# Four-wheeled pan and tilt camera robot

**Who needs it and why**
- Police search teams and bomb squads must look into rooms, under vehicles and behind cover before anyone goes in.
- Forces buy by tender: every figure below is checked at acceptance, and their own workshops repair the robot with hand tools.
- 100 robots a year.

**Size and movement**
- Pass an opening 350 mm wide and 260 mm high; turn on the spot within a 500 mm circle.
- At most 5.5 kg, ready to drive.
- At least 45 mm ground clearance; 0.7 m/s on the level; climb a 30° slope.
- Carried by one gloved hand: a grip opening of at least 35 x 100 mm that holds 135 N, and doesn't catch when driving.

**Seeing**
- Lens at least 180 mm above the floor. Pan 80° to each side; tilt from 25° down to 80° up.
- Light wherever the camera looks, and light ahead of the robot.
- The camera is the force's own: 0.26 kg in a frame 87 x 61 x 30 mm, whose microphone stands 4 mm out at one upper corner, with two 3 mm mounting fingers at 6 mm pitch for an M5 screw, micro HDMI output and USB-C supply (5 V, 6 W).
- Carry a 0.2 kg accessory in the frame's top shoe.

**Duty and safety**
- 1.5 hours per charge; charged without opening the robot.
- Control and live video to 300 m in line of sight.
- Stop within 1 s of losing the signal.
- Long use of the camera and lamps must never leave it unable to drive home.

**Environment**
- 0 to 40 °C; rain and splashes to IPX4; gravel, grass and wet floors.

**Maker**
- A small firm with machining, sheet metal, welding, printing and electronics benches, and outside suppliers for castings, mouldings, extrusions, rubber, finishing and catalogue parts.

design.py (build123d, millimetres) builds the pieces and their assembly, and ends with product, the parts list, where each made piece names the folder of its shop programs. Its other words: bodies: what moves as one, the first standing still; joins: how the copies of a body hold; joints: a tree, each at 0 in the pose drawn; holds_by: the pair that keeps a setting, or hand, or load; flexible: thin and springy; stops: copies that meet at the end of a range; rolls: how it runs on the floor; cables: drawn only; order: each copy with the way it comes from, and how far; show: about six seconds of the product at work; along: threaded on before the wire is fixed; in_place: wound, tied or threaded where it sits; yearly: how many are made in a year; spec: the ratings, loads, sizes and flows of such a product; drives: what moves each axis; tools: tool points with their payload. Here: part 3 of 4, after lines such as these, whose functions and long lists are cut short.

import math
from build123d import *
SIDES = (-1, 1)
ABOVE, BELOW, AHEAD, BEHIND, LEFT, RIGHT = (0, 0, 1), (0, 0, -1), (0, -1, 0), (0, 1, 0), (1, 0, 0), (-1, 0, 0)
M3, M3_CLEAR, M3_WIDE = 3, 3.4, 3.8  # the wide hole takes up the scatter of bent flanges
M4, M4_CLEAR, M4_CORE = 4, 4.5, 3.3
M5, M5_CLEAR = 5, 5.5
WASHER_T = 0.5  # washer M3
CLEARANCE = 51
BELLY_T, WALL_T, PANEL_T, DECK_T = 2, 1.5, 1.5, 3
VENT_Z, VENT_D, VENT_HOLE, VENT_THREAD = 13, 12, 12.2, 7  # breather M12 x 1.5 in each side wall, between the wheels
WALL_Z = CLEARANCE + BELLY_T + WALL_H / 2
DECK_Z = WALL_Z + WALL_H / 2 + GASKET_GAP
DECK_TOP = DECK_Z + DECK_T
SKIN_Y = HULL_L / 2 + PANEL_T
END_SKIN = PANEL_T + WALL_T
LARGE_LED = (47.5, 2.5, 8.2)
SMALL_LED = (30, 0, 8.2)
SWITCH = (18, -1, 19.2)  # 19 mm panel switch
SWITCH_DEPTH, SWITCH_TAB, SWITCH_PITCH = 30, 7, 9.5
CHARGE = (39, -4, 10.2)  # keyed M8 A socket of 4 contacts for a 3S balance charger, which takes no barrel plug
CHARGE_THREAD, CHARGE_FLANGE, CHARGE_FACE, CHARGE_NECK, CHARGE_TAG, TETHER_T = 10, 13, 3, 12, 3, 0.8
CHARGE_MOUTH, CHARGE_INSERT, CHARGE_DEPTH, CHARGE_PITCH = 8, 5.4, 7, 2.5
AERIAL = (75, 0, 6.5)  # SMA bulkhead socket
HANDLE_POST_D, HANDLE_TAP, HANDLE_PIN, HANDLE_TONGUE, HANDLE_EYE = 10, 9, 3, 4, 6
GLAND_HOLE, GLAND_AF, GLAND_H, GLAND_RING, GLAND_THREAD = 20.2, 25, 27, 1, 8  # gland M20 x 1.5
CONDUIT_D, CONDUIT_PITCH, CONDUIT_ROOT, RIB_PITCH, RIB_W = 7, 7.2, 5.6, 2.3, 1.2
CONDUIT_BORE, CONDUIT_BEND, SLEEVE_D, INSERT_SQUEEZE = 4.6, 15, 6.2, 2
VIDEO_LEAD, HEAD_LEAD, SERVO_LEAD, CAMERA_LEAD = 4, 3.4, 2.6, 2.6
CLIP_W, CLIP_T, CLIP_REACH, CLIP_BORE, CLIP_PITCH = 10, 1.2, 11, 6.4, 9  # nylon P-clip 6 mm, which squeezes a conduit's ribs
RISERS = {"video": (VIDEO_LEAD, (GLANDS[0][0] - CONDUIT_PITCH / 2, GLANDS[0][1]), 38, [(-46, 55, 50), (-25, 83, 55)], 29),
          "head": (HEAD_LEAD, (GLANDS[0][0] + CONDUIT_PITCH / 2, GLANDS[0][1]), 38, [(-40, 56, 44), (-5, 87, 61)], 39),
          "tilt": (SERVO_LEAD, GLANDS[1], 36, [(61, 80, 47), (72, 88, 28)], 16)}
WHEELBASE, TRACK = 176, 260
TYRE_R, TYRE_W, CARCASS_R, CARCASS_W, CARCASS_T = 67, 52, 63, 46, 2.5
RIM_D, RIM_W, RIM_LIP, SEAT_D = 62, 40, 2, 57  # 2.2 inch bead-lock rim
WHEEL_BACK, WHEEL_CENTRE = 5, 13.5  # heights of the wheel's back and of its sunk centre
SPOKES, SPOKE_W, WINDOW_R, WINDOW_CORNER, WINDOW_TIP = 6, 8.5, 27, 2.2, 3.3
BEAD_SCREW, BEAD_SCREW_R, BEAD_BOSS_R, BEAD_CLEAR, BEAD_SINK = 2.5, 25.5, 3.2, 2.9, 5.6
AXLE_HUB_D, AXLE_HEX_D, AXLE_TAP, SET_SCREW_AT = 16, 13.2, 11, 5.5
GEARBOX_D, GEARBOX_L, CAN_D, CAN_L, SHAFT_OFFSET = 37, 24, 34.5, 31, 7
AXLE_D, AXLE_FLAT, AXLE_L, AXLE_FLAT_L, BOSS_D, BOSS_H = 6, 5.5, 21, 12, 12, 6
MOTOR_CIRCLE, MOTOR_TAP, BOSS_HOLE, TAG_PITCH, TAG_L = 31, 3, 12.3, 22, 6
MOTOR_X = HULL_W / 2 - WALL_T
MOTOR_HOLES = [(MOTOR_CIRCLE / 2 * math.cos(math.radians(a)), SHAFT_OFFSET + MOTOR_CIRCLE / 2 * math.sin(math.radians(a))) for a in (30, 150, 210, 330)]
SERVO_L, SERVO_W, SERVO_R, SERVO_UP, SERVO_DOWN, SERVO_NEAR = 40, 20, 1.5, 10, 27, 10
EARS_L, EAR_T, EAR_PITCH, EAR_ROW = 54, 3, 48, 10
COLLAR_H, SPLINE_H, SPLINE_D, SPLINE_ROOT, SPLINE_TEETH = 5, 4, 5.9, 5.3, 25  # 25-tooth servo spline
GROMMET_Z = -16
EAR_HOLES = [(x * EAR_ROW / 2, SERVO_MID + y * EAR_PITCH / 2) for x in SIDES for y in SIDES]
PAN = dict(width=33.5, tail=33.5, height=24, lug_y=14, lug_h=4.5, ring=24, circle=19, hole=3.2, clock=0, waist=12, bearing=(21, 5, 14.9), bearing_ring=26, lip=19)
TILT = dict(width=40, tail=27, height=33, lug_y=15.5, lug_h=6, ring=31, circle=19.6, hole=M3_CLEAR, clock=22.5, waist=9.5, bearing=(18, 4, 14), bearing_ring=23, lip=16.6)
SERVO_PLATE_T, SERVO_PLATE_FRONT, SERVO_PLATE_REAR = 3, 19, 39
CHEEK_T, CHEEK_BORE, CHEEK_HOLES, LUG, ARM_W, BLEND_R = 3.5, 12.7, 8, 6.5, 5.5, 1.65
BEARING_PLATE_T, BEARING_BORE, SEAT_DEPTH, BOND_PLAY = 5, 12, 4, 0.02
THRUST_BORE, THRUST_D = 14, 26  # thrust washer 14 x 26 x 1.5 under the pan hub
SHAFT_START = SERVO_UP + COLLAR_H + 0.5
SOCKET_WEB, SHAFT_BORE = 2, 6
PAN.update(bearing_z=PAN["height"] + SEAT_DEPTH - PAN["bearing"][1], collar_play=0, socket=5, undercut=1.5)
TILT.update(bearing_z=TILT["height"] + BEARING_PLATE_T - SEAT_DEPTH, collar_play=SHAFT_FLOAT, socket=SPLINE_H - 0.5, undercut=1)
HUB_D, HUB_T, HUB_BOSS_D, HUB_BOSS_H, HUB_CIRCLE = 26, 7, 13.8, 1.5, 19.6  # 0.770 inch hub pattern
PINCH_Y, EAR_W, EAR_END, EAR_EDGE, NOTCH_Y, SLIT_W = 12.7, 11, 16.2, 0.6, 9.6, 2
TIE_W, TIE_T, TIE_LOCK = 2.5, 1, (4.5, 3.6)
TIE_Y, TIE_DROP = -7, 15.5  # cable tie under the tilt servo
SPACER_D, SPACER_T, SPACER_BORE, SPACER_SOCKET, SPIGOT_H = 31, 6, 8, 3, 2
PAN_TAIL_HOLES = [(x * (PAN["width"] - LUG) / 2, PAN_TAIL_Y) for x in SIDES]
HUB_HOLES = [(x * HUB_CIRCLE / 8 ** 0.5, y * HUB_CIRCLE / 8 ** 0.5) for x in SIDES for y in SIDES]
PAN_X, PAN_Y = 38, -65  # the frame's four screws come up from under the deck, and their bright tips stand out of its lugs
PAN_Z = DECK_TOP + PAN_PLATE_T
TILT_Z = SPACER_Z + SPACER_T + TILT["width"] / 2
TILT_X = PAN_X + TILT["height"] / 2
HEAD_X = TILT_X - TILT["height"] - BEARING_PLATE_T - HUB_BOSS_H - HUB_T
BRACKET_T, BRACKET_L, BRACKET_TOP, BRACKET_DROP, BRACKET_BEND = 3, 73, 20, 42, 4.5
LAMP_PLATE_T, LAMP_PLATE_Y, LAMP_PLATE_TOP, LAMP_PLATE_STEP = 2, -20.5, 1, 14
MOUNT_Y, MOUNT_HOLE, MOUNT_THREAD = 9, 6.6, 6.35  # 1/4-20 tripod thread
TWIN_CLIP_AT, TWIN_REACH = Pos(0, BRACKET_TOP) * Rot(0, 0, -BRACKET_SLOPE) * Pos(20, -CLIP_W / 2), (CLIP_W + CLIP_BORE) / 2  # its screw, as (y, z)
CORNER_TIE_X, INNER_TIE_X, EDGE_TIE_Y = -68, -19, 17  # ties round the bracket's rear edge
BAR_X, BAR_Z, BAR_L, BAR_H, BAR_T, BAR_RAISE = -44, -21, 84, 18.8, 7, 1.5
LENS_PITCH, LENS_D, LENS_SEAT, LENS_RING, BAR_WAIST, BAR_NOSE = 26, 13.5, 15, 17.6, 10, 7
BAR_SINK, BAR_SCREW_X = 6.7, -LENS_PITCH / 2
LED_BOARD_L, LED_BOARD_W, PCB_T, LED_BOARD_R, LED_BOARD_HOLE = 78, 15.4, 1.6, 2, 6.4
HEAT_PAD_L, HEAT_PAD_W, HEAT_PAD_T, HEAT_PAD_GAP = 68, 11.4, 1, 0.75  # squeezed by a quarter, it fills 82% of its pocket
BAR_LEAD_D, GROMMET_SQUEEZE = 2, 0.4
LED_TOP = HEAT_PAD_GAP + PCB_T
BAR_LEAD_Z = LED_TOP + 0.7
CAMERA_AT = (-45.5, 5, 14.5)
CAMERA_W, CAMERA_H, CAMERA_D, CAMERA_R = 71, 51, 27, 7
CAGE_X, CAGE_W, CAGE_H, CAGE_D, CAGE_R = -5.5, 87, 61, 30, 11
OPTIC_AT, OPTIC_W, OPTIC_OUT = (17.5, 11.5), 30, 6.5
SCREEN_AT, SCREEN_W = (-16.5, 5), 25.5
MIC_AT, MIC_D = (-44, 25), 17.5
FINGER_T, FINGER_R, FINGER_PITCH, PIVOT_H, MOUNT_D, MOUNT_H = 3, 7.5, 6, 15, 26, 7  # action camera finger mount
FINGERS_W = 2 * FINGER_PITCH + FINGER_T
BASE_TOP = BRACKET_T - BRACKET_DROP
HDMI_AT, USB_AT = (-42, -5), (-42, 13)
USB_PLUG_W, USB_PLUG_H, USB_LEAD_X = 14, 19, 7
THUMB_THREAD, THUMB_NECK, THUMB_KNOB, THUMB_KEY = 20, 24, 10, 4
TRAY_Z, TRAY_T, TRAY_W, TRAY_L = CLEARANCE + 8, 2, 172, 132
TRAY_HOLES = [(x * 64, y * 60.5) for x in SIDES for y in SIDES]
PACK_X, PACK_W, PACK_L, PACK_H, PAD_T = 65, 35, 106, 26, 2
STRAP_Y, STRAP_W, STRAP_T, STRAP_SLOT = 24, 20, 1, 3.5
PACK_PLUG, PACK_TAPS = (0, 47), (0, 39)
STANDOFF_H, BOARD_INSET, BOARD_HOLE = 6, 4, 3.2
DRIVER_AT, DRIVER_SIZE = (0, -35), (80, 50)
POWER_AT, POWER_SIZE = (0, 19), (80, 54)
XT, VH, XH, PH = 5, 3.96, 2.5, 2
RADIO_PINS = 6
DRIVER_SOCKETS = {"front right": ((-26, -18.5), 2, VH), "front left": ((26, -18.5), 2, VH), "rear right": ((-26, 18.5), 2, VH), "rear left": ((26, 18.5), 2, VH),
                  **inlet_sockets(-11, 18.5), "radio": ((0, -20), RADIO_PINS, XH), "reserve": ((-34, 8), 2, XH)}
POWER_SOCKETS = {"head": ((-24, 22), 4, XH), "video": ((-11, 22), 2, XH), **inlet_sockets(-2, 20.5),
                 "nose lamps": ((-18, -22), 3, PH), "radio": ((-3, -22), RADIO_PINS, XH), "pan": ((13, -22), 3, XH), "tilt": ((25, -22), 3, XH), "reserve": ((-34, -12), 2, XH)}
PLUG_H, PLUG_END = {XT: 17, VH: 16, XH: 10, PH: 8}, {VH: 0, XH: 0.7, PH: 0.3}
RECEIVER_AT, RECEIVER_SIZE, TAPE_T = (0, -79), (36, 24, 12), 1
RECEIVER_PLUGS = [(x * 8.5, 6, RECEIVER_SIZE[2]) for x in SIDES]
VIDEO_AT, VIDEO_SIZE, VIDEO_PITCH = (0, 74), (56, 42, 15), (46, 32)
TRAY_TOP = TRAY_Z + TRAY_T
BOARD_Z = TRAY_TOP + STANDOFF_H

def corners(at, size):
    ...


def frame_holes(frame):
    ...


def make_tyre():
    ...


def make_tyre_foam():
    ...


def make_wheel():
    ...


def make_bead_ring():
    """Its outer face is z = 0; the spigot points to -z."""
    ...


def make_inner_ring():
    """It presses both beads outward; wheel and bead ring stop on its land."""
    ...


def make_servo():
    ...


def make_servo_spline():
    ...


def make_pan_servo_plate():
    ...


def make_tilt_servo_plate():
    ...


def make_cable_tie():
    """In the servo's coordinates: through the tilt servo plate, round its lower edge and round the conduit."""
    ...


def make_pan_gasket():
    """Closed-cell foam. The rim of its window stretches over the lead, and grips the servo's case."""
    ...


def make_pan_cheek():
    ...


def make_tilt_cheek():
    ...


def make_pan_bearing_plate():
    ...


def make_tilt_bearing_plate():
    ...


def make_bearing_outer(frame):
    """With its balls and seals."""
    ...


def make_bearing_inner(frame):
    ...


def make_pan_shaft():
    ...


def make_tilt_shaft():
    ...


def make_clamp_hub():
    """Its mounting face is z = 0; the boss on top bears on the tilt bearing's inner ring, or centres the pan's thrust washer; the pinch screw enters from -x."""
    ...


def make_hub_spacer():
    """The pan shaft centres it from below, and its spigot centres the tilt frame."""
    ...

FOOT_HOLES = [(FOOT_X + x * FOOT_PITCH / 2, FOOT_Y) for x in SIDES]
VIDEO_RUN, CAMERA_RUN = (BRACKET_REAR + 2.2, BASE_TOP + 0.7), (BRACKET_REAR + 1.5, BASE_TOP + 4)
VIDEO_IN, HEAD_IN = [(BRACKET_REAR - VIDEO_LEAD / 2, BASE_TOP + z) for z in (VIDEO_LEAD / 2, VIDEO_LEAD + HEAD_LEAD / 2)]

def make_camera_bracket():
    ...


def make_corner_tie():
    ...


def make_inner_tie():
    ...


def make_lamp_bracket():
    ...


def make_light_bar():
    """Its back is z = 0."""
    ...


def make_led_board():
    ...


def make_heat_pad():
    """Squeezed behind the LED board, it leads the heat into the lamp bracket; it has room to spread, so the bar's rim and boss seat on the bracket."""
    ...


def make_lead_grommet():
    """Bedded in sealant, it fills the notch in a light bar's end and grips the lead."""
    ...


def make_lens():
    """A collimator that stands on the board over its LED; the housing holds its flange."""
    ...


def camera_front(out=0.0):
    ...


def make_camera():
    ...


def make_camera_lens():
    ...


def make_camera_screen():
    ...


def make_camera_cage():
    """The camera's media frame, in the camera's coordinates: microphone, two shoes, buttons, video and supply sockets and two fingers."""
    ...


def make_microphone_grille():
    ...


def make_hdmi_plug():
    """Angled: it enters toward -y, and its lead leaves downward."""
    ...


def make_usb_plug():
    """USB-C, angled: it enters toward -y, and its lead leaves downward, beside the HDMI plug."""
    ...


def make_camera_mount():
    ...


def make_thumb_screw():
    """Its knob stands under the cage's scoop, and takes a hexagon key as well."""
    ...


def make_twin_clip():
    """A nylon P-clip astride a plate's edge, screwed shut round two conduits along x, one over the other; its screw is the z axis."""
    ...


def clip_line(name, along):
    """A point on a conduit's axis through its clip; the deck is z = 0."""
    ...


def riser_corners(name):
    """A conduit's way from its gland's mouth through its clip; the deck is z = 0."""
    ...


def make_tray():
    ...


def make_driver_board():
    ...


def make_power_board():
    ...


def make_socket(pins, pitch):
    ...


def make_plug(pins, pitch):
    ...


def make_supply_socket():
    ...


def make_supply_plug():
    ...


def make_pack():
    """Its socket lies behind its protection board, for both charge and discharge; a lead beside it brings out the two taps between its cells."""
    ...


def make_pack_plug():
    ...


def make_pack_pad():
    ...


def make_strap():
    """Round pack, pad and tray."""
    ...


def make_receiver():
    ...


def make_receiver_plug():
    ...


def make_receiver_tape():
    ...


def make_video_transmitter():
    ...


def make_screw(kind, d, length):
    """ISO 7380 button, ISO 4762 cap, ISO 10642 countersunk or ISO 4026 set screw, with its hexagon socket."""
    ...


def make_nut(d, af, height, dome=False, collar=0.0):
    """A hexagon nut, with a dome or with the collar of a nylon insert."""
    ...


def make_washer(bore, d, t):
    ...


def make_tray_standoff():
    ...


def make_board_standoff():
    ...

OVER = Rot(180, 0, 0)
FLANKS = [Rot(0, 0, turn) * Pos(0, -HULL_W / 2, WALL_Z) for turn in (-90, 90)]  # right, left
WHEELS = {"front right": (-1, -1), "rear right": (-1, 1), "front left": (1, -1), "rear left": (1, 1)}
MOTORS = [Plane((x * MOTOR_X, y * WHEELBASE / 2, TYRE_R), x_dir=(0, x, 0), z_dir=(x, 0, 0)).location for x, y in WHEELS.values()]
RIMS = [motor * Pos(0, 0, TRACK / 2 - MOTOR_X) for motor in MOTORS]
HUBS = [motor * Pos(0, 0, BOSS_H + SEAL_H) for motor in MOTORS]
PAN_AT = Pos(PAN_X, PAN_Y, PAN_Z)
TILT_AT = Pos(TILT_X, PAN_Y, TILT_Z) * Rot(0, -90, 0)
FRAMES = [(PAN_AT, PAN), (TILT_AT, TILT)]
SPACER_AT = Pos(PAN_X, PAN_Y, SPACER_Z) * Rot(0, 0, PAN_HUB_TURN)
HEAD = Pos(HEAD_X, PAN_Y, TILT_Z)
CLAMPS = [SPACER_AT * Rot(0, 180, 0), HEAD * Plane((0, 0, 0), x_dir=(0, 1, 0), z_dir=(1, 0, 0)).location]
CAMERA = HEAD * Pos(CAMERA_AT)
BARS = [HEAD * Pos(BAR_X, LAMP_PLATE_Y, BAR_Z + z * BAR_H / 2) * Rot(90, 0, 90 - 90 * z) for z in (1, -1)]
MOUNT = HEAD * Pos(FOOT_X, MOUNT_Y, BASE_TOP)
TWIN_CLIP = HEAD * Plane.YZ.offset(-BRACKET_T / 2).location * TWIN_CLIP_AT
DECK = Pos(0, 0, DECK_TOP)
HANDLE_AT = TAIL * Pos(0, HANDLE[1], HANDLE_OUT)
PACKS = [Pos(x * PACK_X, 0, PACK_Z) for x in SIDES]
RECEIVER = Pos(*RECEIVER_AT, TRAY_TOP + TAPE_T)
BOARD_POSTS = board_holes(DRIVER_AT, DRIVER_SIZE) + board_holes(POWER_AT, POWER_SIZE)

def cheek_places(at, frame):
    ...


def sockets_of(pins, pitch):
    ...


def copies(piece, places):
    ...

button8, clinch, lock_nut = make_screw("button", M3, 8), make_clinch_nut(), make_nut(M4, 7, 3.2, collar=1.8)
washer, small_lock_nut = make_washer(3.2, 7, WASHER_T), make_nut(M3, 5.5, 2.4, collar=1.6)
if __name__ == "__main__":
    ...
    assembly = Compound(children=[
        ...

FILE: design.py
        *copies(make_screw("set", M4, 5), [hub * Pos(0, AXLE_D / 2 - AXLE_FLAT - 5, SET_SCREW_AT) * Rot(90, 0, 0) for hub in HUBS]),  # Set screw
        *copies(make_wheel(), RIMS),  # Wheel
        *copies(make_inner_ring(), RIMS),  # Inner ring
        *copies(make_bead_ring(), [rim * Pos(0, 0, -RIM_W / 2) * OVER for rim in RIMS]),  # Bead ring
        *copies(make_screw("countersunk", BEAD_SCREW, 35), [rim * Rot(0, 0, 360 / SPOKES * k) * Pos(BEAD_SCREW_R, 0, -RIM_W / 2) * OVER for rim in RIMS for k in range(SPOKES)]),  # Bead screw
        *copies(make_tyre(), RIMS),  # Tyre
        *copies(make_tyre_foam(), RIMS),  # Tyre foam
        *copies(make_screw("button", M4, 12), [rim * Pos(0, 0, WHEEL_CENTRE) for rim in RIMS]),  # Wheel screw
        Pos(PAN_X, PAN_Y, DECK_TOP) * make_pan_gasket(),  # Pan gasket-1
        PAN_AT * make_pan_servo_plate(),  # Pan servo plate-1
        TILT_AT * make_tilt_servo_plate(),  # Tilt servo plate-1
        *copies(make_servo(), [PAN_AT, TILT_AT]),  # Servo
        *copies(make_servo_spline(), [PAN_AT, TILT_AT]),  # Servo spline
        *copies(make_screw("button", M3, 6), [PAN_AT * Pos(x, y, EAR_T) for x, y in EAR_HOLES]),  # Pan servo screw
        *copies(make_screw("cap", M3, 8), [TILT_AT * Pos(x, y, EAR_T) for x, y in EAR_HOLES]),  # Tilt servo screw
        *copies(make_pan_cheek(), cheek_places(PAN_AT, PAN)),  # Pan cheek
        *copies(make_tilt_cheek(), cheek_places(TILT_AT, TILT)),  # Tilt cheek
        *copies(make_screw("button", M3, 16), [Pos(PAN_X + x, PAN_Y + y, DECK_Z) * OVER for x, y in frame_holes(PAN)]),  # Pan frame screw
        *copies(button8, [Pos(PAN_X + x, PAN_Y + y, DECK_Z) * OVER for x, y in PAN_TAIL_HOLES]),  # Pan tail screw
        *copies(make_screw("cap", M3, 8), [TILT_AT * Pos(x, y, -SERVO_PLATE_T) * OVER for x, y in frame_holes(TILT)]),  # Tilt frame screw
        PAN_AT * Pos(0, 0, PAN["height"] + BEARING_PLATE_T) * OVER * make_pan_bearing_plate(),  # Pan bearing plate-1
        TILT_AT * Pos(0, 0, TILT["height"]) * make_tilt_bearing_plate(),  # Tilt bearing plate-1
        *copies(make_screw("button", M3, 10), [at * Pos(x, y, frame["height"] + BEARING_PLATE_T) for at, frame in FRAMES for x, y in frame_holes(frame)]),  # Bearing plate screw
        PAN_AT * Pos(0, 0, PAN["bearing_z"]) * make_bearing_outer(PAN),  # Pan bearing outer ring-1
        PAN_AT * Pos(0, 0, PAN["bearing_z"]) * make_bearing_inner(PAN),  # Pan bearing inner ring-1
        PAN_AT * Pos(0, 0, PAN["height"] + BEARING_PLATE_T) * make_washer(THRUST_BORE, THRUST_D, HUB_BOSS_H),  # Thrust washer-1
        TILT_AT * Pos(0, 0, TILT["bearing_z"]) * make_bearing_outer(TILT),  # Bearing outer ring-1
        TILT_AT * Pos(0, 0, TILT["bearing_z"]) * make_bearing_inner(TILT),  # Bearing inner ring-1
        PAN_AT * Pos(0, 0, SHAFT_START) * make_pan_shaft(),  # Pan shaft-1
        TILT_AT * Pos(0, 0, SHAFT_START) * make_tilt_shaft(),  # Tilt shaft-1
        TILT_AT * Pos(0, 0, SHAFT_START + TILT["socket"] + SOCKET_WEB) * make_screw("cap", M3, 6),  # Spline screw-1
        *copies(make_clamp_hub(), CLAMPS),  # Clamp hub
        *copies(make_screw("cap", M3, 10), [clamp * Pos(-EAR_W / 2, -PINCH_Y, HUB_T / 2) * Rot(0, -90, 0) for clamp in CLAMPS]),  # Pinch screw
        SPACER_AT * make_hub_spacer(),  # Hub spacer-1
        *copies(make_screw("cap", M3, 16), [SPACER_AT * Pos(x, y, SPACER_T + CHEEK_T) for x, y in HUB_HOLES]),  # Spacer screw
        HEAD * make_camera_bracket(),  # Camera bracket-1
        *copies(button8, [CLAMPS[1] * Pos(x, y, -BRACKET_T) * OVER for x, y in HUB_HOLES]),  # Bracket screw
        HEAD * make_lamp_bracket(),  # Lamp bracket-1
        *copies(make_screw("button", M4, 12), [HEAD * Pos(x, y, -BRACKET_DROP - LAMP_PLATE_T) * OVER for x, y in FOOT_HOLES]),  # Foot screw
        *copies(lock_nut, [HEAD * Pos(x, y, BASE_TOP) for x, y in FOOT_HOLES]),  # Foot nut
        *copies(make_light_bar(), BARS),  # Light bar
        *copies(make_led_board(), [bar * Pos(0, 0, HEAT_PAD_GAP) for bar in BARS]),  # LED board
        *copies(make_heat_pad(), [bar * Pos(0, 0, HEAT_PAD_GAP - HEAT_PAD_T) for bar in BARS]),  # Heat pad
        *copies(make_lead_grommet(), [bar * Pos(-BAR_L / 2, 0) for bar in BARS]),  # Lead grommet
        *copies(make_lens(), [bar * Pos(k * LENS_PITCH, 0, LED_TOP) for bar in BARS for k in (-1, 0, 1)]),  # Lamp lens
        *copies(make_screw("countersunk", M3, 12), [bar * Pos(BAR_SCREW_X, 0, BAR_T + BAR_RAISE) for bar in BARS]),  # Light bar screw
        *copies(clinch, [bar * Pos(BAR_SCREW_X, 0, -LAMP_PLATE_T) * OVER for bar in BARS]),  # Light bar nut
        MOUNT * make_camera_mount(),  # Camera mount-1
        MOUNT * Pos(0, 0, -BRACKET_T - LAMP_PLATE_T) * OVER * make_washer(6.4, 12, 1.6),  # Mount washer-1
        MOUNT * Pos(0, 0, -BRACKET_T - LAMP_PLATE_T - 1.6) * OVER * make_screw("button", MOUNT_THREAD, 12.7),  # Mount screw-1
        MOUNT * Pos(-FINGERS_W / 2, 0, PIVOT_H) * Rot(0, -90, 0) * make_thumb_screw(),  # Thumb screw-1
        MOUNT * Pos(FINGERS_W / 2, 0, PIVOT_H) * Rot(0, 90, 0) * make_nut(M5, 8, 4, dome=True),  # Dome nut-1
        CAMERA * make_camera(),  # Camera-1
        CAMERA * make_camera_cage(),  # Camera cage-1
        CAMERA * camera_front(OPTIC_OUT - 2.5).location * Pos(OPTIC_AT) * make_camera_lens(),  # Camera lens-1
        CAMERA * camera_front(-0.6).location * Pos(SCREEN_AT) * make_camera_screen(),  # Camera screen-1
        CAMERA * Plane.XZ.offset(CAGE_D / 2 + 2).location * Pos(MIC_AT) * make_microphone_grille(),  # Microphone grille-1
        CAMERA * Pos(HDMI_AT[0], CAGE_D / 2, HDMI_AT[1]) * make_hdmi_plug(),  # HDMI plug-1
        CAMERA * Pos(USB_AT[0], CAGE_D / 2, USB_AT[1]) * make_usb_plug(),  # USB plug-1
        TWIN_CLIP * make_twin_clip(),  # Twin clip-1
        TWIN_CLIP * OVER * Pos(0, 0, BRACKET_T / 2 + CLIP_T) * make_screw("button", M3, 10),  # Clip screw-1
        TWIN_CLIP * Pos(0, 0, BRACKET_T / 2 + CLIP_T) * washer,  # Clip washer-1
        TWIN_CLIP * Pos(0, 0, BRACKET_T / 2 + CLIP_T + WASHER_T) * small_lock_nut,  # Clip nut-1
        HEAD * Plane.YZ.offset(CORNER_TIE_X).location * make_corner_tie(),  # Corner tie-1
        HEAD * Plane.YZ.offset(INNER_TIE_X).location * make_inner_tie(),  # Inner tie-1
        TILT_AT * make_cable_tie(),  # Cable tie-1
        Pos(0, 0, TRAY_Z) * make_tray(),  # Tray-1
        *copies(make_tray_standoff(), [Pos(x, y, CLEARANCE) for x, y in TRAY_HOLES]),  # Tray standoff
        *copies(make_screw("button", M3, 5), [Pos(x, y, TRAY_TOP) for x, y in TRAY_HOLES]),  # Tray screw
        Pos(*DRIVER_AT, BOARD_Z) * make_driver_board(),  # Driver board-1
        Pos(*POWER_AT, BOARD_Z) * make_power_board(),  # Power board-1
        *copies(make_board_standoff(), [Pos(x, y, TRAY_TOP) for x, y in BOARD_POSTS]),  # Board standoff
        *copies(small_lock_nut, [Pos(x, y, TRAY_Z) * OVER for x, y in BOARD_POSTS]),  # Standoff nut
        *copies(make_screw("button", M3, 5), [Pos(x, y, BOARD_Z + PCB_T) for x, y in BOARD_POSTS]),  # Board screw
        *copies(make_socket(2, VH), sockets_of(2, VH)),  # Power socket
        *copies(make_plug(2, VH), sockets_of(2, VH)),  # Power plug
        *copies(make_socket(3, VH), sockets_of(3, VH)),  # Wide power socket
        *copies(make_plug(3, VH), sockets_of(3, VH)),  # Wide power plug
        *copies(make_supply_socket(), sockets_of(2, XT)),  # Supply socket
        *copies(make_supply_plug(), sockets_of(2, XT)),  # Supply plug
        *copies(make_socket(3, PH), sockets_of(3, PH)),  # Nose socket
        *copies(make_plug(3, PH), sockets_of(3, PH)),  # Nose plug
        *copies(make_socket(2, XH), sockets_of(2, XH)),  # Two-pin socket
        *copies(make_plug(2, XH), sockets_of(2, XH)),  # Two-pin plug
        *copies(make_socket(3, XH), sockets_of(3, XH)),  # Servo socket
        *copies(make_plug(3, XH), sockets_of(3, XH)),  # Servo plug
        *copies(make_socket(4, XH), sockets_of(4, XH)),  # Head socket
        *copies(make_plug(4, XH), sockets_of(4, XH)),  # Head plug
        *copies(make_socket(5, XH), sockets_of(5, XH)),  # Charger socket
        *copies(make_plug(5, XH), sockets_of(5, XH)),  # Charger plug
        *copies(make_socket(2, PH), sockets_of(2, PH)),  # Tap socket
        *copies(make_plug(2, PH), sockets_of(2, PH)),  # Tap plug
        *copies(make_socket(RADIO_PINS, XH), sockets_of(RADIO_PINS, XH)),  # Radio socket
        *copies(make_plug(RADIO_PINS, XH), sockets_of(RADIO_PINS, XH)),  # Radio plug
        *copies(make_pack_pad(), [pack * Pos(0, 0, -PAD_T) for pack in PACKS]),  # Pack pad
        *copies(make_pack(), PACKS),  # Battery pack
        *copies(make_pack_plug(), [pack * Pos(*PACK_PLUG, PACK_H) for pack in PACKS]),  # Pack plug
        *copies(make_strap(), [Pos(x * PACK_X, y * STRAP_Y, TRAY_Z) for x in SIDES for y in SIDES]),  # Pack strap
        RECEIVER * Pos(0, 0, -TAPE_T) * make_receiver_tape(),  # Receiver tape-1
        RECEIVER * make_receiver(),  # Receiver-1
        *copies(make_receiver_plug(), [RECEIVER * Pos(at) for at in RECEIVER_PLUGS]),  # Receiver plug
        Pos(*VIDEO_AT, CLEARANCE + BELLY_T) * make_video_transmitter(),  # Video transmitter-1
        *copies(button8, [Pos(x, y, CLEARANCE) * OVER for x, y in corners(VIDEO_AT, VIDEO_PITCH)]),  # Transmitter screw
    ])

# ---------------------------------------------------------------- the product

SHEET = "aluminium 5052-H32"
ANODISED, BRUSHED, BLACK = "#18191c anodised aluminium", "#2b2c30 anodised aluminium", "blackened steel"


def names(piece, *numbers):
    return [f"{piece}-{n}" for n in numbers]


def run(piece, first, last):
    return names(piece, *range(first, last + 1))


def put(what, way, travel=40):
    return {"put": [what] if isinstance(what, str) else what, "from": list(way), "travel": travel}


def group(name, first, *steps):
    return {"group": name, "steps": [{"put": [first] if isinstance(first, str) else first}, *steps]}


def way_of(place, x, y, z):
    return tuple(round(v, 6) for v in (place * Pos(x, y, z)).position - place.position)


def made(folder, material="aluminium 6061-T6", finish=ANODISED):
    return {"folder": folder, "material": material, "finish": finish}


def bought(name, finish, material, grams, *threads):
    return {"bought": name, "finish": finish, "material": material, "grams": grams, **({"threads": list(threads)} if threads else {})}


def standard(name, finish="stainless steel"):
    return {"bought": name, "finish": finish}


def thread(male, d, pitch, z0, z1, at=(0, 0)):
    return {"male": male, "d": d, "pitch": pitch, "from": [*at, z0], "to": [*at, z1]}


def course(body, points, radius):
    """A lead's way in straights, with a bend of that radius at each corner."""
    points = [Vector(p) for p in points]
    ways = [(b - a).normalized() for a, b in zip(points, points[1:])]
    stations = [(points[0], ways[0])]
    for corner, before, after in zip(points[1:], ways, ways[1:]):
        back = radius * math.tan(math.radians(before.get_angle(after)) / 2)
        stations += [(corner - before * back, before), (corner + after * back, after)]
    return [[body, [round(v, 3) for v in p], [round(v, 4) for v in w]] for p, w in stations + [(points[-1], ways[-1])]]


def lead(d, colour, *points, body="frame"):
    return {"d": d, "finish": f"{colour} plastic", "through": course(body, points, 3.2 * d)}


def plug_top(board, name, pin=0):
    """Where a wire leaves a board's plug; pin counts half pitches from the plug's middle."""
    at, (place, _, pitch) = board[0], board[1][name]
    x, y = (0, pin * pitch / 2) if pitch == XT else (pin * pitch / 2, 0)
    return at[0] + place[0] + x, at[1] + place[1] + y, BOARD_Z + PCB_T + PLUG_H[pitch]


def over(point, z):
    return point[0], point[1], z


def head(x, y, z):
    return HEAD_X + x, PAN_Y + y, TILT_Z + z


DRIVER, POWER = (DRIVER_AT, DRIVER_SOCKETS), (POWER_AT, POWER_SOCKETS)
LOW, MID, HIGH, SLACK = 90, 97, 102, 107  # heights at which the harness crosses the hull; the deck's leads lie loose on top


def motor_leads():
    """On all four motors red goes from the socket's first pin to the same tag, the one marked plus."""
    for (name, (x, y)), motor in zip(WHEELS.items(), MOTORS):
        for pin, colour in ((-1, "red"), (1, "black")):
            plug, tag = plug_top(DRIVER, name, pin), tuple((motor * Pos(pin * TAG_PITCH / 2, SHAFT_OFFSET, -GEARBOX_L - CAN_L - TAG_L)).position)
            drop = (plug[0] if y < 0 else x * 32 + pin, tag[1], tag[2])
            aside = [(drop[0], plug[1] + 15, LOW)] if y > 0 else []
            yield lead(1.6, colour, plug, over(plug, LOW), *aside, over(drop, LOW), drop, tag)


def supply_leads():
    """On both packs red leaves the same pole, for the plus pin of its board's supply socket."""
    for side, pack, board in zip(SIDES, PACKS, (DRIVER, POWER)):
        for pin, colour in ((-1, "red"), (1, "black")):
            pole, plug = tuple((pack * Pos(PACK_PLUG[0] + pin * VH / 2, PACK_PLUG[1], PACK_H + 5)).position), plug_top(board, "supply", pin)
            turn = (side * 20, PACK_PLUG[1] + 5 - side * pin * 1.5, HIGH)
            yield lead(2.2, colour, pole, over(pole, HIGH), turn, over(plug, HIGH), plug)
            plug, tag = plug_top(board, "switch", 2 * pin), (side * SWITCH[0] + pin * SWITCH_PITCH / 2, SKIN_Y - SWITCH_DEPTH - SWITCH_TAB, WALL_Z + SWITCH[1])
            drop = (tag[0], tag[1] - 10, tag[2])
            yield lead(2.2, "red", plug, over(plug, MID), over(drop, MID), drop, tag)
        taps, plug = tuple((pack * Pos(*PACK_TAPS, PACK_H)).position), plug_top(board, "taps")
        yield lead(2.4, "white", taps, over(taps, MID + 2.5), over(plug, MID + 2.5), plug)
        # both tail sockets have minus, first cell, second cell and plus on the same contacts
        for pin, colour, (x, z) in zip((4, 2, 0, -4), ("black", "blue", "white", "red"), ((1, -1), (1, 1), (-1, 1), (-1, -1))):
            plug = plug_top(board, "charge", pin)
            tag = (side * CHARGE[0] + x * CHARGE_PITCH / 2, SKIN_Y + TETHER_T - CHARGE_NECK - CHARGE_TAG, WALL_Z + CHARGE[1] + z * CHARGE_PITCH / 2)
            drop = (tag[0], tag[1] - 7 + z, tag[2])
            yield lead(1.4, colour, plug, over(plug, LOW + 3 + z), over(drop, LOW + 3 + z), drop, tag)


def nose_leads():
    for side in SIDES:
        leg = lambda led, pin, back=0: (side * led[0], 13 - SKIN_Y + back, WALL_Z + led[1] + pin * 1.27)
        plus, minus = plug_top(POWER, "nose lamps", -2), plug_top(POWER, "nose lamps", 2)
        clear = (side * 14, RECEIVER_AT[1] - 8, MID)
        yield lead(1.2, "red", plus, over(plus, MID), clear, over(leg(LARGE_LED, 1, 5), MID), leg(LARGE_LED, 1, 5), leg(LARGE_LED, 1))
        yield lead(1.2, "white", leg(LARGE_LED, -1), leg(LARGE_LED, -1, 5), leg(SMALL_LED, 1, 5), leg(SMALL_LED, 1))
        yield lead(1.2, "black", minus, over(minus, MID), clear, over(leg(SMALL_LED, -1, 9), MID), leg(SMALL_LED, -1, 9), leg(SMALL_LED, -1))


def signal_leads():
    top = RECEIVER.position.Z + RECEIVER_SIZE[2]
    for (x, y, _), board, height in zip(RECEIVER_PLUGS, (DRIVER, POWER), (LOW, MID)):
        plug = (x, RECEIVER_AT[1] + y, top + 3)
        yield lead(3, "grey", plug, over(plug, height), over(plug_top(board, "radio"), height), plug_top(board, "radio"))
    lid = CLEARANCE + BELLY_T + VIDEO_SIZE[2]
    for pin, colour in ((-1, "red"), (1, "black")):
        plug, tag = plug_top(POWER, "video", pin), (-20 + 2 * pin, VIDEO_AT[1] - 12, lid)
        yield lead(1.4, colour, plug, over(plug, LOW - 5), over(tag, LOW - 5), tag)
        # the reserve, from board to board; neither it nor the video's lead reaches the other's socket
        plug, inlet = plug_top(DRIVER, "reserve", pin), plug_top(POWER, "reserve", pin)
        yield lead(1.6, colour, plug, over(plug, LOW - 5), over(inlet, LOW - 5), inlet)
    video, radio = (-20, VIDEO_AT[1], lid), (10, RECEIVER_AT[1] - 8, top)
    right, left = [(side * AERIAL[0], SKIN_Y - END_SKIN - 4.5, WALL_Z + 2.5) for side in SIDES]
    yield lead(1.4, "grey", right, over(right, MID), over(video, MID), video)
    yield lead(1.4, "grey", left, over(left, MID), (MOTOR_X - 8, WHEELBASE / 2, MID), (MOTOR_X - 8, -WHEELBASE / 2, MID), over(radio, MID), radio)


def deck_leads():
    """Each of the deck's four leads lies in a service loop: the deck lifts 150 mm or more, and a hand reaches their plugs."""
    socket = (-VIDEO_SIZE[0] / 2, VIDEO_AT[1] - 15, CLEARANCE + BELLY_T + VIDEO_SIZE[2] - 3)
    riser, lamps, tilt = (socket[0] - 14, *socket[1:]), plug_top(POWER, "head"), plug_top(POWER, "tilt")
    for name, start, loop, last in (("video", [socket, riser], [riser, (-84, riser[1]), (-84, -30)], -30), ("head", [lamps], [lamps, (-14, -55)], -55),
                                    ("tilt", [tilt], [tilt, (80, -20), (80, 95)], 95)):
        d, foot = RISERS[name][:2]
        inside = lead(d, "black", *start, *[over(corner, SLACK) for corner in loop + [(foot[0], last)]], over(foot, LOW + 1), over(foot, DECK_TOP))
        yield {**inside, "through": inside["through"] + course("frame", [(x, y, DECK_TOP + z) for x, y, z in riser_corners(name)], CONDUIT_BEND)}
    grommet, pan = (PAN_X, PAN_Y - SERVO_NEAR + 0.8, PAN_Z + GROMMET_Z), plug_top(POWER, "pan")
    yield lead(SERVO_LEAD, "black", grommet, (PAN_X, PAN_Y - 25, grommet[2]), *[over(corner, SLACK) for corner in ((-2, PAN_Y - 25), (-2, 30), (20, 30), pan)], pan)


def free_loop(name, along, corners, end):
    """From its clip a conduit runs along the deck, and rises in one bow to its clip or tie on the body named by end."""
    stations = course("frame", [Vector(clip_line(name, s)) + DECK.position for s in (CLIP_W / 2, along)] + corners, 3.1 * CONDUIT_D)
    return {"d": CONDUIT_D, "finish": "black plastic", "through": stations[:7] + [[end, at, way] for _, at, way in stations[7:]]}


def head_leads():
    """The video and head loops are 214 and 210 mm long and the tilt servo's 163, more than pan and tilt take up: at their ends the loops are still slack,
    bent no tighter than the conduit's 15, and stay between the tyres."""
    clip = lambda k, along: tuple((TWIN_CLIP * Pos(along, TWIN_REACH + k * CLIP_BORE)).position)
    held = lambda y, out=0: (TILT_X + SERVO_PLATE_T + CONDUIT_D / 2 + out, PAN_Y + TIE_Y + y, TILT_Z - TIE_DROP - CONDUIT_D / 2)
    yield free_loop("video", 67, [(70, 19, 144), (45, 3, 181), clip(1, 21), clip(1, -CLIP_W / 2)], "tilt")
    yield free_loop("head", 49, [(65, 30, 136), (53, 15, 167), clip(0, 22), clip(0, -CLIP_W / 2)], "tilt")
    yield free_loop("tilt", 11, [(25, 11, 120), (26, -18, 133), (61, -50, 155), held(5), held(-TIE_W)], "pan")
    grommet = (TILT_X - GROMMET_Z, PAN_Y - SERVO_NEAR + 0.8, TILT_Z)
    yield lead(SERVO_LEAD, "black", held(-TIE_W), held(-13, 3), (grommet[0], PAN_Y + TIE_Y - 13, TILT_Z), grommet, body="pan")
    # on the head, where a sleeve binds each lead to its conduit's end: down between camera and upright, the video lead to its plug, and the head lead
    # to a sleeved splice, from which the camera and both light bars are fed
    down = lambda d, *run: [head(-BRACKET_T - d / 2 - 0.05, y, z) for y, z in run]
    edge = lambda x, run: head(x, *run)
    back = lambda at, x, y, z: head(CAMERA_AT[0] + at[0] + x, CAMERA_AT[1] + CAGE_D / 2 + y, CAMERA_AT[2] + at[1] + z)
    hdmi, usb = back(HDMI_AT, 0, 4, -12), back(USB_AT, USB_LEAD_X, 4, -2 - USB_PLUG_H / 2)
    yield lead(VIDEO_LEAD, "black", clip(1, -CLIP_W / 2), clip(1, -10), *down(VIDEO_LEAD, (1, 26), (-16.3, 22), (-16.3, -6), (-7, -34), (VIDEO_IN[0], -35.5)),
               edge(INNER_TIE_X - 4, VIDEO_IN), edge(-33, (VIDEO_RUN[0], VIDEO_IN[1])), edge(-42, VIDEO_RUN), edge(hdmi[0] - HEAD_X, VIDEO_RUN), hdmi, body="tilt")
    splice = edge(INNER_TIE_X - 5, HEAD_IN)
    yield lead(HEAD_LEAD, "black", clip(0, -CLIP_W / 2), clip(0, -9), *down(HEAD_LEAD, (1, 21.5), (-12.4, 18), (-12.4, -6), (-4.2, -30.5), (HEAD_IN[0], -31.7)),
               edge(INNER_TIE_X + 1, HEAD_IN), splice, body="tilt")
    yield lead(CAMERA_LEAD, "white", splice, edge(-34, CAMERA_RUN), edge(usb[0] - HEAD_X, CAMERA_RUN), usb, body="tilt")
    behind = lambda x, z=BASE_TOP + 3: head(x, LAMP_PLATE_Y + LAMP_PLATE_T + 1.7, z)
    pads = lambda side, out: head(BAR_X + side * (LED_BOARD_L / 2 + out), LAMP_PLATE_Y - BAR_LEAD_Z, BAR_Z - side * BAR_H / 2)
    turn = LED_BOARD_L / 2 + 10
    for side, way in ((-1, [behind(BAR_X - turn)]), (1, [behind(-8, BAR_Z + 2), behind(BAR_X + turn, BAR_Z + 2)])):
        yield lead(BAR_LEAD_D, "black", splice, behind(INNER_TIE_X - 4), *way, pads(side, 10), pads(side, -1), body="tilt")


def side_steps(k):
    inward = (LEFT, RIGHT)[k]
    outward = (RIGHT, LEFT)[k]
    tabs = [way_of(FLANKS[k], -x, 0, 0) for x in SIDES]
    return group(f"side {k + 1}", f"Side wall-{k + 1}",
                 put(run("Flange nut", 6 * k + 1, 6 * k + 3), ABOVE, 5), put(run("Flange nut", 6 * k + 4, 6 * k + 6), BELOW, 5),
                 put(run("Tab nut", 4 * k + 1, 4 * k + 2), tabs[0], 5), put(run("Tab nut", 4 * k + 3, 4 * k + 4), tabs[1], 5),
                 *[put([f"Gearmotor-{n}", f"Motor shaft-{n}"], inward) for n in (2 * k + 1, 2 * k + 2)],
                 put(run("Motor screw", 8 * k + 1, 8 * k + 8), outward, 10), put(run("Shaft seal", 2 * k + 1, 2 * k + 2), outward, 20),
                 put(f"Vent-{k + 1}", outward, 10), put(f"Vent nut-{k + 1}", inward, 10))


def end_steps(k, end, *fittings):
    outward, inward = ((AHEAD, BEHIND), (BEHIND, AHEAD))[k]
    return group(end.lower(), f"{end} wall-1", put(run("End nut", 4 * k + 1, 4 * k + 2), ABOVE, 5), put(run("End nut", 4 * k + 3, 4 * k + 4), BELOW, 5),
                 put(f"Centre post-{k + 1}", inward), put(f"{end} panel-1", outward, 10), put(run("Panel screw", 6 * k + 3, 6 * k + 4), outward, 12), *fittings)


def wheel_steps(n):
    outward, inward = (RIGHT, LEFT) if n < 3 else (LEFT, RIGHT)
    return [put(f"Axle hub-{n}", outward, 15), put(f"Set screw-{n}", BELOW, 10),
            group(f"wheel {n}", [f"Tyre-{n}", f"Tyre foam-{n}"], put(f"Inner ring-{n}", inward, 50), put(f"Wheel-{n}", outward, 30), put(f"Bead ring-{n}", inward, 20),
                  put(run("Bead screw", 6 * n - 5, 6 * n), inward, 40)),
            put(f"@wheel {n}", outward, 45), put(f"Wheel screw-{n}", outward, 15)]


def servo_steps(n, axis, out, *more):
    """A servo goes into its plate lead first."""
    return group(f"{axis.lower()} servo", f"{axis} servo plate-1", put([f"Servo-{n}", f"Servo spline-{n}"], out), put(run(f"{axis} servo screw", 1, 4), out, 10), *more)


def plugs(socket, plug, *numbers):
    # a plug is listed with its socket, but goes in with the harness, before the deck is closed
    return [put([f"{socket}-{n}", f"{plug}-{n}"], ABOVE, 10) for n in numbers]


GEARMOTOR = "gear motor 37 mm, steel gearbox 70:1, 12 V, 150 rpm, 0.65 N m rated, 2.6 N m and 5.5 A at stall"
SERVO = "hobby servo standard 60 g, waterproof IP67 (sealed shaft, case and lead), digital, metal gears, 180 deg, 2 N m, 6 V"
PAN_BEARING, BEARING = "ball bearing 6801-2RS, 12 x 21 x 5", "ball bearing 6701-2RS, 12 x 18 x 4"
TYRE = "2.2 inch rock crawler tyre 134 x 52, sold with its foam insert"
ACTION_CAMERA = "4K action camera with its own battery, in its media frame with microphone, HDMI output and USB-C supply, 5 V 6 W"
LARGE_LAMP, SMALL_LAMP = [f"white LED 5 mm 3 V 20 mA in {kind} chrome bezel M8" for kind in ("reflector", "conical")]
POWER_SWITCH = "latching push switch 19 mm, on-off, 20 A 12 V, IP67"
CHARGE_SOCKET = "circular connector M8 A, 4 pins, female, panel, front mount, 30 V, 3 A, IP67, with tethered rubber cap"
FOLDING_HANDLE = "folding handle 122 mm, aluminium, 500 N, with spring detents folded and out"
SMA, GLAND = "SMA bulkhead socket, angled, with pigtail", "cable gland M20 x 1.5, nylon, IP68, with sealing ring and an insert for its leads"
PACK = "lithium polymer pack 3S 11.1 V 3000 mAh 20 C with protection board and thermistor inside, and a balance lead: 15 A cut-off, charge 2 A at 0 to 45 C"
RADIO = "radio control receiver 2.4 GHz, 6 channels, with telemetry of two analogue inputs to 3.3 V; 4 to 8.4 V, 0.1 A"
JST = {n: f"JST XH connector, {n} pins, keyed" for n in (2, 3, 4, 5, RADIO_PINS)}
TIE = "cable tie 2.5 x 100, black"
JST_VH, JST_PH = "JST VH connector, 2 pins, 10 A, keyed", "JST PH connector, 2 pins, 2 A, keyed"
JST_VH3, JST_PH3 = "JST VH connector, 3 ways with 2 pins at 7.92, 10 A, keyed", "JST PH connector, 3 pins, 2 A, keyed"
XT30 = "XT30 connector, 2 pins, 15 A, keyed"
CLINCHED = ([(f"Flange nut-{n + 1}", f"Side wall-{n // 6 + 1}") for n in range(12)] + [(f"Tab nut-{n + 1}", f"Side wall-{n // 4 + 1}") for n in range(8)]
            + [(f"End nut-{n + 1}", ("Nose wall-1", "Tail wall-1")[n // 4]) for n in range(8)]
            + [(nut, "Lamp bracket-1") for nut in run("Light bar nut", 1, 2)] + [(post, "Belly-1") for post in run("Tray standoff", 1, 4)]
            + [(piece, "Deck-1") for piece in run("Deck spacer", 1, 12) + run("Deck clip nut", 1, 3)])
SOLDERED = ([(socket, "Driver board-1") for socket in run("Power socket", 1, 4) + ["Supply socket-1", "Wide power socket-1", "Charger socket-1", "Tap socket-1", "Radio socket-1", "Two-pin socket-1"]]
            + [(socket, "Power board-1") for socket in ["Supply socket-2", "Wide power socket-2", "Two-pin socket-2", "Two-pin socket-3", "Nose socket-1"] + run("Servo socket", 1, 2)
               + ["Head socket-1", "Charger socket-2", "Tap socket-2", "Radio socket-2"]])
CONDUITS = {"Video conduit-1": "Twin insert-1", "Head conduit-1": "Twin insert-1", "Tilt conduit-1": "Single insert-1"}

product = {
    "name": "Four-wheeled pan and tilt camera robot",
    "yearly": 100,
    "pieces": {
        "Belly": made("belly", SHEET, BRUSHED), "Deck": made("deck", SHEET, BRUSHED), "Side wall": made("side_wall", SHEET, BRUSHED),
        "Nose wall": made("nose_wall", SHEET, BRUSHED), "Tail wall": made("tail_wall", SHEET, BRUSHED),
        "Nose panel": made("nose_panel", SHEET, BRUSHED), "Tail panel": made("tail_panel", SHEET, BRUSHED),
        "Centre post": made("centre_post", SHEET, "aluminium"),
        "Deck gasket": made("deck_gasket", "foam", "black foam"), "Pan gasket": made("pan_gasket", "foam", "black foam"),
        "Wheel": made("wheel"), "Bead ring": made("bead_ring"), "Inner ring": made("inner_ring", finish="aluminium"),
        "Axle hub": made("axle_hub", "aluminium 7075-T6"),
        "Pan servo plate": made("pan_servo_plate"), "Tilt servo plate": made("tilt_servo_plate"),
        "Pan cheek": made("pan_cheek"), "Tilt cheek": made("tilt_cheek"),
        "Pan bearing plate": made("pan_bearing_plate"), "Tilt bearing plate": made("tilt_bearing_plate"),
        "Pan shaft": made("pan_shaft"), "Tilt shaft": made("tilt_shaft"), "Clamp hub": made("clamp_hub"), "Hub spacer": made("hub_spacer"),
        "Camera bracket": made("camera_bracket", SHEET), "Lamp bracket": made("lamp_bracket", SHEET), "Light bar": made("light_bar"),
        "LED board": made("led_board", "FR4", "white"), "Driver board": made("driver_board", "FR4", "green"), "Power board": made("power_board", "FR4", "green"),
        "Tray": made("tray", "phenolic laminate", "brown plastic"), "Pack pad": made("pack_pad", "foam", "grey foam"),
        "Heat pad": made("heat_pad", "silicone", "grey rubber"),
        "Tyre": bought(TYRE, "#26272a rubber", "rubber", 165), "Tyre foam": bought(TYRE, "grey foam", "foam", 12),
        "Gearmotor": bought(GEARMOTOR, "zinc steel", "steel", 188, *[thread(False, M3, 0.5, 0, -MOTOR_TAP, at) for at in MOTOR_HOLES]),
        "Motor shaft": bought(GEARMOTOR, "steel", "steel", 7), "Shaft seal": bought("V-ring shaft seal V-6A, NBR", "black rubber", "rubber NBR", 0.2),
        "Servo": bought(SERVO, "black plastic", "PA6-GF30", 58),
        "Servo spline": bought(SERVO, "steel", "steel", 2, thread(False, M3, 0.5, SERVO_UP + COLLAR_H + SPLINE_H, SERVO_UP + COLLAR_H + SPLINE_H - 6)),
        "Pan bearing outer ring": bought(PAN_BEARING, "steel", "bearing steel 100Cr6", 3.8), "Pan bearing inner ring": bought(PAN_BEARING, "steel", "bearing steel 100Cr6", 2.2),
        "Thrust washer": bought("thrust washer 14 x 26 x 1.5, PTFE-lined bronze, runs dry", "#3a3a3c plastic", "phosphor bronze", 4.5),
        "Bearing outer ring": bought(BEARING, "steel", "bearing steel 100Cr6", 2), "Bearing inner ring": bought(BEARING, "steel", "bearing steel 100Cr6", 1.1),
        "Camera": bought(ACTION_CAMERA, "#303236 plastic", "PC", 155), "Camera cage": bought(ACTION_CAMERA, "#232427 plastic", "PC", 100),
        "Camera lens": bought(ACTION_CAMERA, "#0c1420 glass", "glass", 2), "Camera screen": bought(ACTION_CAMERA, "#555a63 glass", "glass", 2),
        "Microphone grille": bought(ACTION_CAMERA, "#303134 plastic", "PC", 1),
        "HDMI plug": bought("micro HDMI lead with angled plug", "black plastic", "PVC", 4),
        "USB plug": bought("USB-C supply lead with angled plug, 5 V 2 A", "white plastic", "PVC", 3),
        "Camera mount": bought("action camera tripod mount, aluminium, 1/4-20", ANODISED, "aluminium", 16, thread(False, MOUNT_THREAD, 1.27, 0, MOUNT_H - 0.2)),
        "Thumb screw": bought("action camera thumb screw M5", "black plastic", "stainless steel 304", 9, thread(True, M5, 0.8, -8, -THUMB_THREAD)),
        "Mount screw": bought("button head screw 1/4-20 x 1/2", BLACK, "steel", 4, thread(True, MOUNT_THREAD, 1.27, 0, -12.7)),
        **{name: bought(f"nylon P-clip {d} mm, 10 wide, black, screwed shut by an M3", "black plastic", "PA6", grams) for name, d, grams in (("Cable clip", 6, 0.7), ("Twin clip", 10, 0.9))},
        **{name: bought(TIE, "black plastic", "PA6", 0.2) for name in ("Cable tie", "Corner tie", "Inner tie")},
        **{f"{name} conduit": {**bought(f"ribbed slit conduit 7 mm, {length} long, with a glue-lined sleeve", "black plastic", "PA6", grams), "flexible": True}
           for name, length, grams in (("Video", 343, 4), ("Head", 341, 4), ("Tilt", 266, 3))},
        "Handle": bought(FOLDING_HANDLE, ANODISED, "aluminium", 24), "Handle post": bought(FOLDING_HANDLE, ANODISED, "aluminium", 3, thread(False, M4, 0.7, 0, HANDLE_TAP)),
        "Vent": bought("breather and relief vent M12 x 1.5, IP67 membrane, opens at 0.05 bar, with seal", "black plastic", "PA6", 1.5, thread(True, VENT_D, 1.5, 0, -VENT_THREAD)),
        "Vent nut": bought("locknut M12 x 1.5, nylon", "black plastic", "PA6", 0.4, thread(False, VENT_D, 1.5, 0, 3)),
        "Lead grommet": bought("silicone grommet for a 2 mm lead, in a 4 mm slot", "black rubber", "silicone", 0.1),
        "Lamp lens": bought("collimator lens 13.5 mm for a 2835 LED, frosted", "#e8eefa plastic", "acrylic", 0.7),
        "Large bezel": bought(LARGE_LAMP, "chrome", "brass", 5, thread(True, 8, 0.75, 0, -10)), "Large LED": bought(LARGE_LAMP, "clear", "epoxy", 0.3),
        "Small bezel": bought(SMALL_LAMP, "chrome", "brass", 3, thread(True, 8, 0.75, 0, -10)), "Small LED": bought(SMALL_LAMP, "clear", "epoxy", 0.3),
        "Bezel nut": bought("panel nut M8 x 0.75", "nickel", "brass", 1, thread(False, 8, 0.75, 0, 2.5)),
        "Power switch": bought(POWER_SWITCH, ANODISED, "aluminium", 16, thread(True, 19, 1, 0, -16)), "Switch button": bought(POWER_SWITCH, "stainless steel", "aluminium", 2),
        "Switch nut": bought("panel nut M19 x 1", "nickel", "brass", 3, thread(False, 19, 1, 0, 3)),
        "Charge socket": bought(CHARGE_SOCKET, "nickel", "brass", 6, thread(True, CHARGE_THREAD, 0.75, 0, TETHER_T - CHARGE_NECK)),
        "Charge socket nut": bought("panel nut M10 x 0.75", "nickel", "brass", 1, thread(False, CHARGE_THREAD, 0.75, 0, 2.5)),
        "Charge cap": bought(CHARGE_SOCKET, "black rubber", "rubber EPDM", 0.6),
        "Antenna socket": bought(SMA, "gold", "brass", 4, thread(True, 6.35, 0.706, 0, 8)), "Antenna nut": bought("SMA panel nut 1/4-36", "gold", "brass", 0.4, thread(False, 6.35, 0.706, 0, 2)),
        "Antenna": bought("rod antenna 2.4 and 5 GHz with SMA knuckle", "#303236 plastic", "ABS", 9, thread(False, 6.35, 0.706, 3, 8)),
        "Gland": bought(GLAND, "black plastic", "PA6", 11, thread(True, 20, 1.5, GLAND_RING, -GLAND_THREAD)), "Gland ring": bought(GLAND, "black rubber", "rubber NBR", 0.3),
        "Twin insert": bought(GLAND, "black rubber", "rubber NBR", 4), "Single insert": bought(GLAND, "black rubber", "rubber NBR", 4),
        "Gland nut": bought("gland locknut M20 x 1.5", "black plastic", "PA6", 2, thread(False, 20, 1.5, 0, 6)),
        "Battery pack": bought(PACK, "blue plastic", "lithium polymer", 250), "Pack plug": bought(PACK, "yellow plastic", "PA6", 2),
        "Pack strap": bought("hook and loop battery strap 20 x 200", "black fabric", "fabric", 3),
        "Receiver": bought(RADIO, "black plastic", "ABS", 12), "Receiver plug": bought(RADIO, "white plastic", "PA6", 0.5),
        "Receiver tape": bought("double-sided foam tape 1 mm", "grey foam", "foam", 0.2),
        "Video transmitter": bought("digital video transmitter, HDMI 1080 lines, 2.4 and 5 GHz, 12 V 5 W", ANODISED, "aluminium", 75,
                                    *[thread(False, M3, 0.5, 0, 8, at) for at in corners((0, 0), VIDEO_PITCH)]),
        "Power socket": bought(JST_VH, "white plastic", "PA6", 0.8), "Power plug": bought(JST_VH, "white plastic", "PA6", 0.8),
        "Wide power socket": bought(JST_VH3, "white plastic", "PA6", 1), "Wide power plug": bought(JST_VH3, "white plastic", "PA6", 1),
        "Supply socket": bought(XT30, "yellow plastic", "PA6", 0.9), "Supply plug": bought(XT30, "yellow plastic", "PA6", 1),
        "Nose socket": bought(JST_PH3, "white plastic", "PA6", 0.2), "Nose plug": bought(JST_PH3, "white plastic", "PA6", 0.2),
        "Two-pin socket": bought(JST[2], "white plastic", "PA6", 0.2), "Two-pin plug": bought(JST[2], "white plastic", "PA6", 0.2),
        "Servo socket": bought(JST[3], "white plastic", "PA6", 0.3), "Servo plug": bought(JST[3], "white plastic", "PA6", 0.3),
        "Head socket": bought(JST[4], "white plastic", "PA6", 0.3), "Head plug": bought(JST[4], "white plastic", "PA6", 0.3),
        "Charger socket": bought(JST[5], "white plastic", "PA6", 0.4), "Charger plug": bought(JST[5], "white plastic", "PA6", 0.4),
        "Tap socket": bought(JST_PH, "white plastic", "PA6", 0.1), "Tap plug": bought(JST_PH, "white plastic", "PA6", 0.1),
        "Radio socket": bought(JST[RADIO_PINS], "white plastic", "PA6", 0.5), "Radio plug": bought(JST[RADIO_PINS], "white plastic", "PA6", 0.5),
        "Board standoff": bought("brass board pillar M3, 6 high, with a 6 mm stud", "brass", "brass", 1.3, thread(True, M3, 0.5, 0, -6), thread(False, M3, 0.5, STANDOFF_H, 1.2)),
        "Deck spacer": bought("press-in spacer for M3, unthreaded, knurled shank 4.8, collar 1 high, stainless", "stainless steel", "stainless steel 304", 0.3),
        **{name: bought(f"sealing screw M3 x {length}, button head with a captive O-ring, stainless", "stainless steel", "stainless steel 304", grams, thread(True, M3, 0.5, 0, -length))
           for name, length, grams in (("Pan frame screw", 16, 1), ("Pan tail screw", 8, 0.6))},
        "Handle washer": bought("large washer ISO7093 M4, 12 x 1, stainless", "stainless steel", "stainless steel 304", 0.8),
        **{name: standard("CLINCH M3") for name in ("Flange nut", "Tab nut", "End nut", "Light bar nut", "Deck clip nut")},
        **{name: standard("ISO7380 M3x8") for name in ("Deck screw", "Belly post screw", "Panel screw", "Transmitter screw", "Deck clip screw")},
        "Deck post screw": standard("ISO7380 M3x10"), "Belly screw": standard("ISO7380 M3x6"), "Tray standoff": standard("STANDOFF M3x8"),
        "Tray screw": standard("ISO7380 M3x5"), "Handle screw": standard("ISO7380 M4x10"), "Motor screw": standard("ISO7380 M3x4"), "Board screw": standard("ISO7380 M3x5"),
        "Set screw": standard("ISO4026 M4x5"), "Bead screw": standard("ISO10642 M2.5x35"), "Wheel screw": standard("ISO7380 M4x12"),
        "Pan servo screw": standard("ISO7380 M3x6"), "Tilt servo screw": standard("ISO4762 M3x8", BLACK), "Spline screw": standard("ISO4762 M3x6"),
        "Tilt frame screw": standard("ISO4762 M3x8", BLACK), "Bearing plate screw": standard("ISO7380 M3x10", BLACK),
        "Pinch screw": standard("ISO4762 M3x10"), "Spacer screw": standard("ISO4762 M3x16", BLACK), "Bracket screw": standard("ISO7380 M3x8", BLACK),
        "Foot screw": standard("ISO7380 M4x12", BLACK), "Foot nut": standard("ISO10511 M4", BLACK), "Light bar screw": standard("ISO10642 M3x12"),
        "Mount washer": standard("ISO7089 M6"), "Dome nut": standard("DIN1587 M5"), "Standoff nut": standard("ISO10511 M3"),
        "Clip screw": standard("ISO7380 M3x10", BLACK), "Clip washer": standard("ISO7089 M3"), "Clip nut": standard("ISO10511 M3"), "Deck clip washer": standard("ISO7089 M3"),
    },
    "bodies": {
        "frame": ["Belly-1"], "handle": ["Handle-1"],
        **{f"{name} wheel": [f"{piece}-{n}" for piece in ("Motor shaft", "Shaft seal", "Axle hub", "Set screw", "Wheel", "Inner ring", "Bead ring", "Tyre", "Tyre foam", "Wheel screw")]
           + run("Bead screw", 6 * n - 5, 6 * n) for n, name in enumerate(WHEELS, 1)},
        "pan": ["Servo spline-1", "Pan shaft-1", "Pan bearing inner ring-1", "Thrust washer-1", "Clamp hub-1", "Pinch screw-1", "Hub spacer-1", *run("Spacer screw", 1, 4),
                *run("Tilt cheek", 1, 2), "Tilt servo plate-1", "Servo-2", *run("Tilt servo screw", 1, 4), *run("Tilt frame screw", 1, 4), "Tilt bearing plate-1",
                "Bearing outer ring-1", *run("Bearing plate screw", 5, 8), "Cable tie-1"],
        "tilt": ["Servo spline-2", "Tilt shaft-1", "Spline screw-1", "Bearing inner ring-1", "Clamp hub-2", "Pinch screw-2", "Camera bracket-1", *run("Bracket screw", 1, 4),
                 "Lamp bracket-1", *run("Lamp lens", 1, 6), *[copy for piece in ("Foot screw", "Foot nut", "Light bar", "LED board", "Heat pad", "Lead grommet", "Light bar screw", "Light bar nut") for copy in run(piece, 1, 2)],
                 *[f"{piece}-1" for piece in ("Camera mount", "Mount washer", "Mount screw", "Thumb screw", "Dome nut", "Camera", "Camera cage", "Camera lens", "Camera screen",
                                              "Microphone grille", "HDMI plug", "USB plug", "Twin clip", "Clip screw", "Clip washer", "Clip nut", "Corner tie", "Inner tie")]],
    },
    # Screws without a lock nut take medium threadlocker, which also seals them; only the thumb screw goes in dry. The belly's edge, the hull's corners,
    # the seats of its fittings and deck clips, and the gap and lead notch round the pan servo in its plate are sealed with silicone against splashes; neither is drawn
    "joins": [*[[nut, sheet, "press"] for nut, sheet in CLINCHED], *[[socket, board, "solder"] for socket, board in SOLDERED],
              *[[f"Shaft seal-{n}", f"Motor shaft-{n}", "press"] for n in range(1, 5)],
              ["Clamp hub-1", "Pan shaft-1", "clamp"], ["Clamp hub-2", "Tilt shaft-1", "clamp"], ["Deck gasket-1", "Deck-1", "glue"],
              # the bearings take retaining compound; lenses, board, grommet and the screw's head are bedded in silicone, and so is the bar on its bracket
              ["Pan bearing outer ring-1", "Pan bearing plate-1", "glue"], ["Bearing outer ring-1", "Tilt bearing plate-1", "glue"],
              *[[piece, f"Light bar-{n}", "glue"] for n in (1, 2) for piece in (f"Lead grommet-{n}", f"LED board-{n}", *run("Lamp lens", 3 * n - 2, 3 * n), f"Light bar screw-{n}", "Lamp bracket-1")],
              ["Camera lens-1", "Camera-1", "glue"], ["Camera screen-1", "Camera-1", "glue"], ["Microphone grille-1", "Camera cage-1", "glue"],
              *[[plug, "Camera cage-1", "press"] for plug in ("HDMI plug-1", "USB plug-1")],  # the sockets' springs hold them, and they pull out by hand
              ["Receiver tape-1", "Tray-1", "glue"], ["Receiver-1", "Receiver tape-1", "glue"],
              ["Cable tie-1", "Tilt servo plate-1", "tie"], ["Corner tie-1", "Camera bracket-1", "tie"], ["Inner tie-1", "Camera bracket-1", "tie"],
              *[join for n, (conduit, insert) in enumerate(CONDUITS.items(), 1) for join in ([conduit, insert, "press"], [f"Cable clip-{n}", conduit, "clamp"])],
              *[[pad, "Tray-1", "glue"] for pad in run("Pack pad", 1, 2)],
              # the straps close by hook and loop, and open for a change of pack
              *[[f"Pack strap-{n + 1}", piece, "tie"] for n in range(4) for piece in (f"Battery pack-{n // 2 + 1}", "Tray-1")]],
    # the radio's end points set both ranges; the tilt servo is centred at 30 degrees up; the tyres give, and are taken as round
    "joints": [*[{"name": f"{name} wheel", "type": "hinge", "on": "frame", "moves": f"{name} wheel", "at": [x * TRACK / 2, y * WHEELBASE / 2, TYRE_R], "axis": [1, 0, 0]} for name, (x, y) in WHEELS.items()],
               {"name": "pan", "type": "hinge", "on": "frame", "moves": "pan", "at": [PAN_X, PAN_Y, PAN_Z], "axis": [0, 0, 1], "range": [-90, 90]},
               {"name": "tilt", "type": "hinge", "on": "pan", "moves": "tilt", "at": [PAN_X, PAN_Y, TILT_Z], "axis": [-1, 0, 0], "range": [-30, 90]},
               # folded, the handle lies within the rear tyres' circle, so the robot can't stand on it
               {"name": "handle", "type": "hinge", "on": "frame", "moves": "handle", "at": list(HANDLE_AT.position), "axis": [1, 0, 0], "range": [0, 90], "holds_by": ["Handle post-1", "Handle-1"]}],
    "stops": [{"joint": "handle", "at": end, "between": ["Handle-1", "Handle post-1"]} for end in (0, 90)],
    # the controller holds the wheels to 115 rpm, which is 0.8 m/s; it reads each motor's own shunt and holds it to 2.5 A, which is its peak; a servo gives a third of its stall torque for good
    "drives": [*[{"joint": f"{name} wheel", "by": [f"Gearmotor-{n}", f"Motor shaft-{n}"], "rated": 0.65, "peak": 1.1, "speed": 690} for n, name in enumerate(WHEELS, 1)],
               *[{"joint": joint, "by": [f"Servo-{n}", f"Servo spline-{n}"], "rated": 0.65, "peak": 2, "speed": 300} for n, joint in ((1, "pan"), (2, "tilt"))]],
    "rolls": {"along": [0, -1, 0], "wheels": [[f"{name} wheel", f"Tyre-{n}"] for n, name in enumerate(WHEELS, 1)]},
    "tools": [{"on": "Camera-1", "at": list(head(CAMERA_AT[0] + OPTIC_AT[0], CAMERA_AT[1] - CAMERA_D / 2 - OPTIC_OUT, CAMERA_AT[2] + OPTIC_AT[1])), "payload_kg": 0.2}],
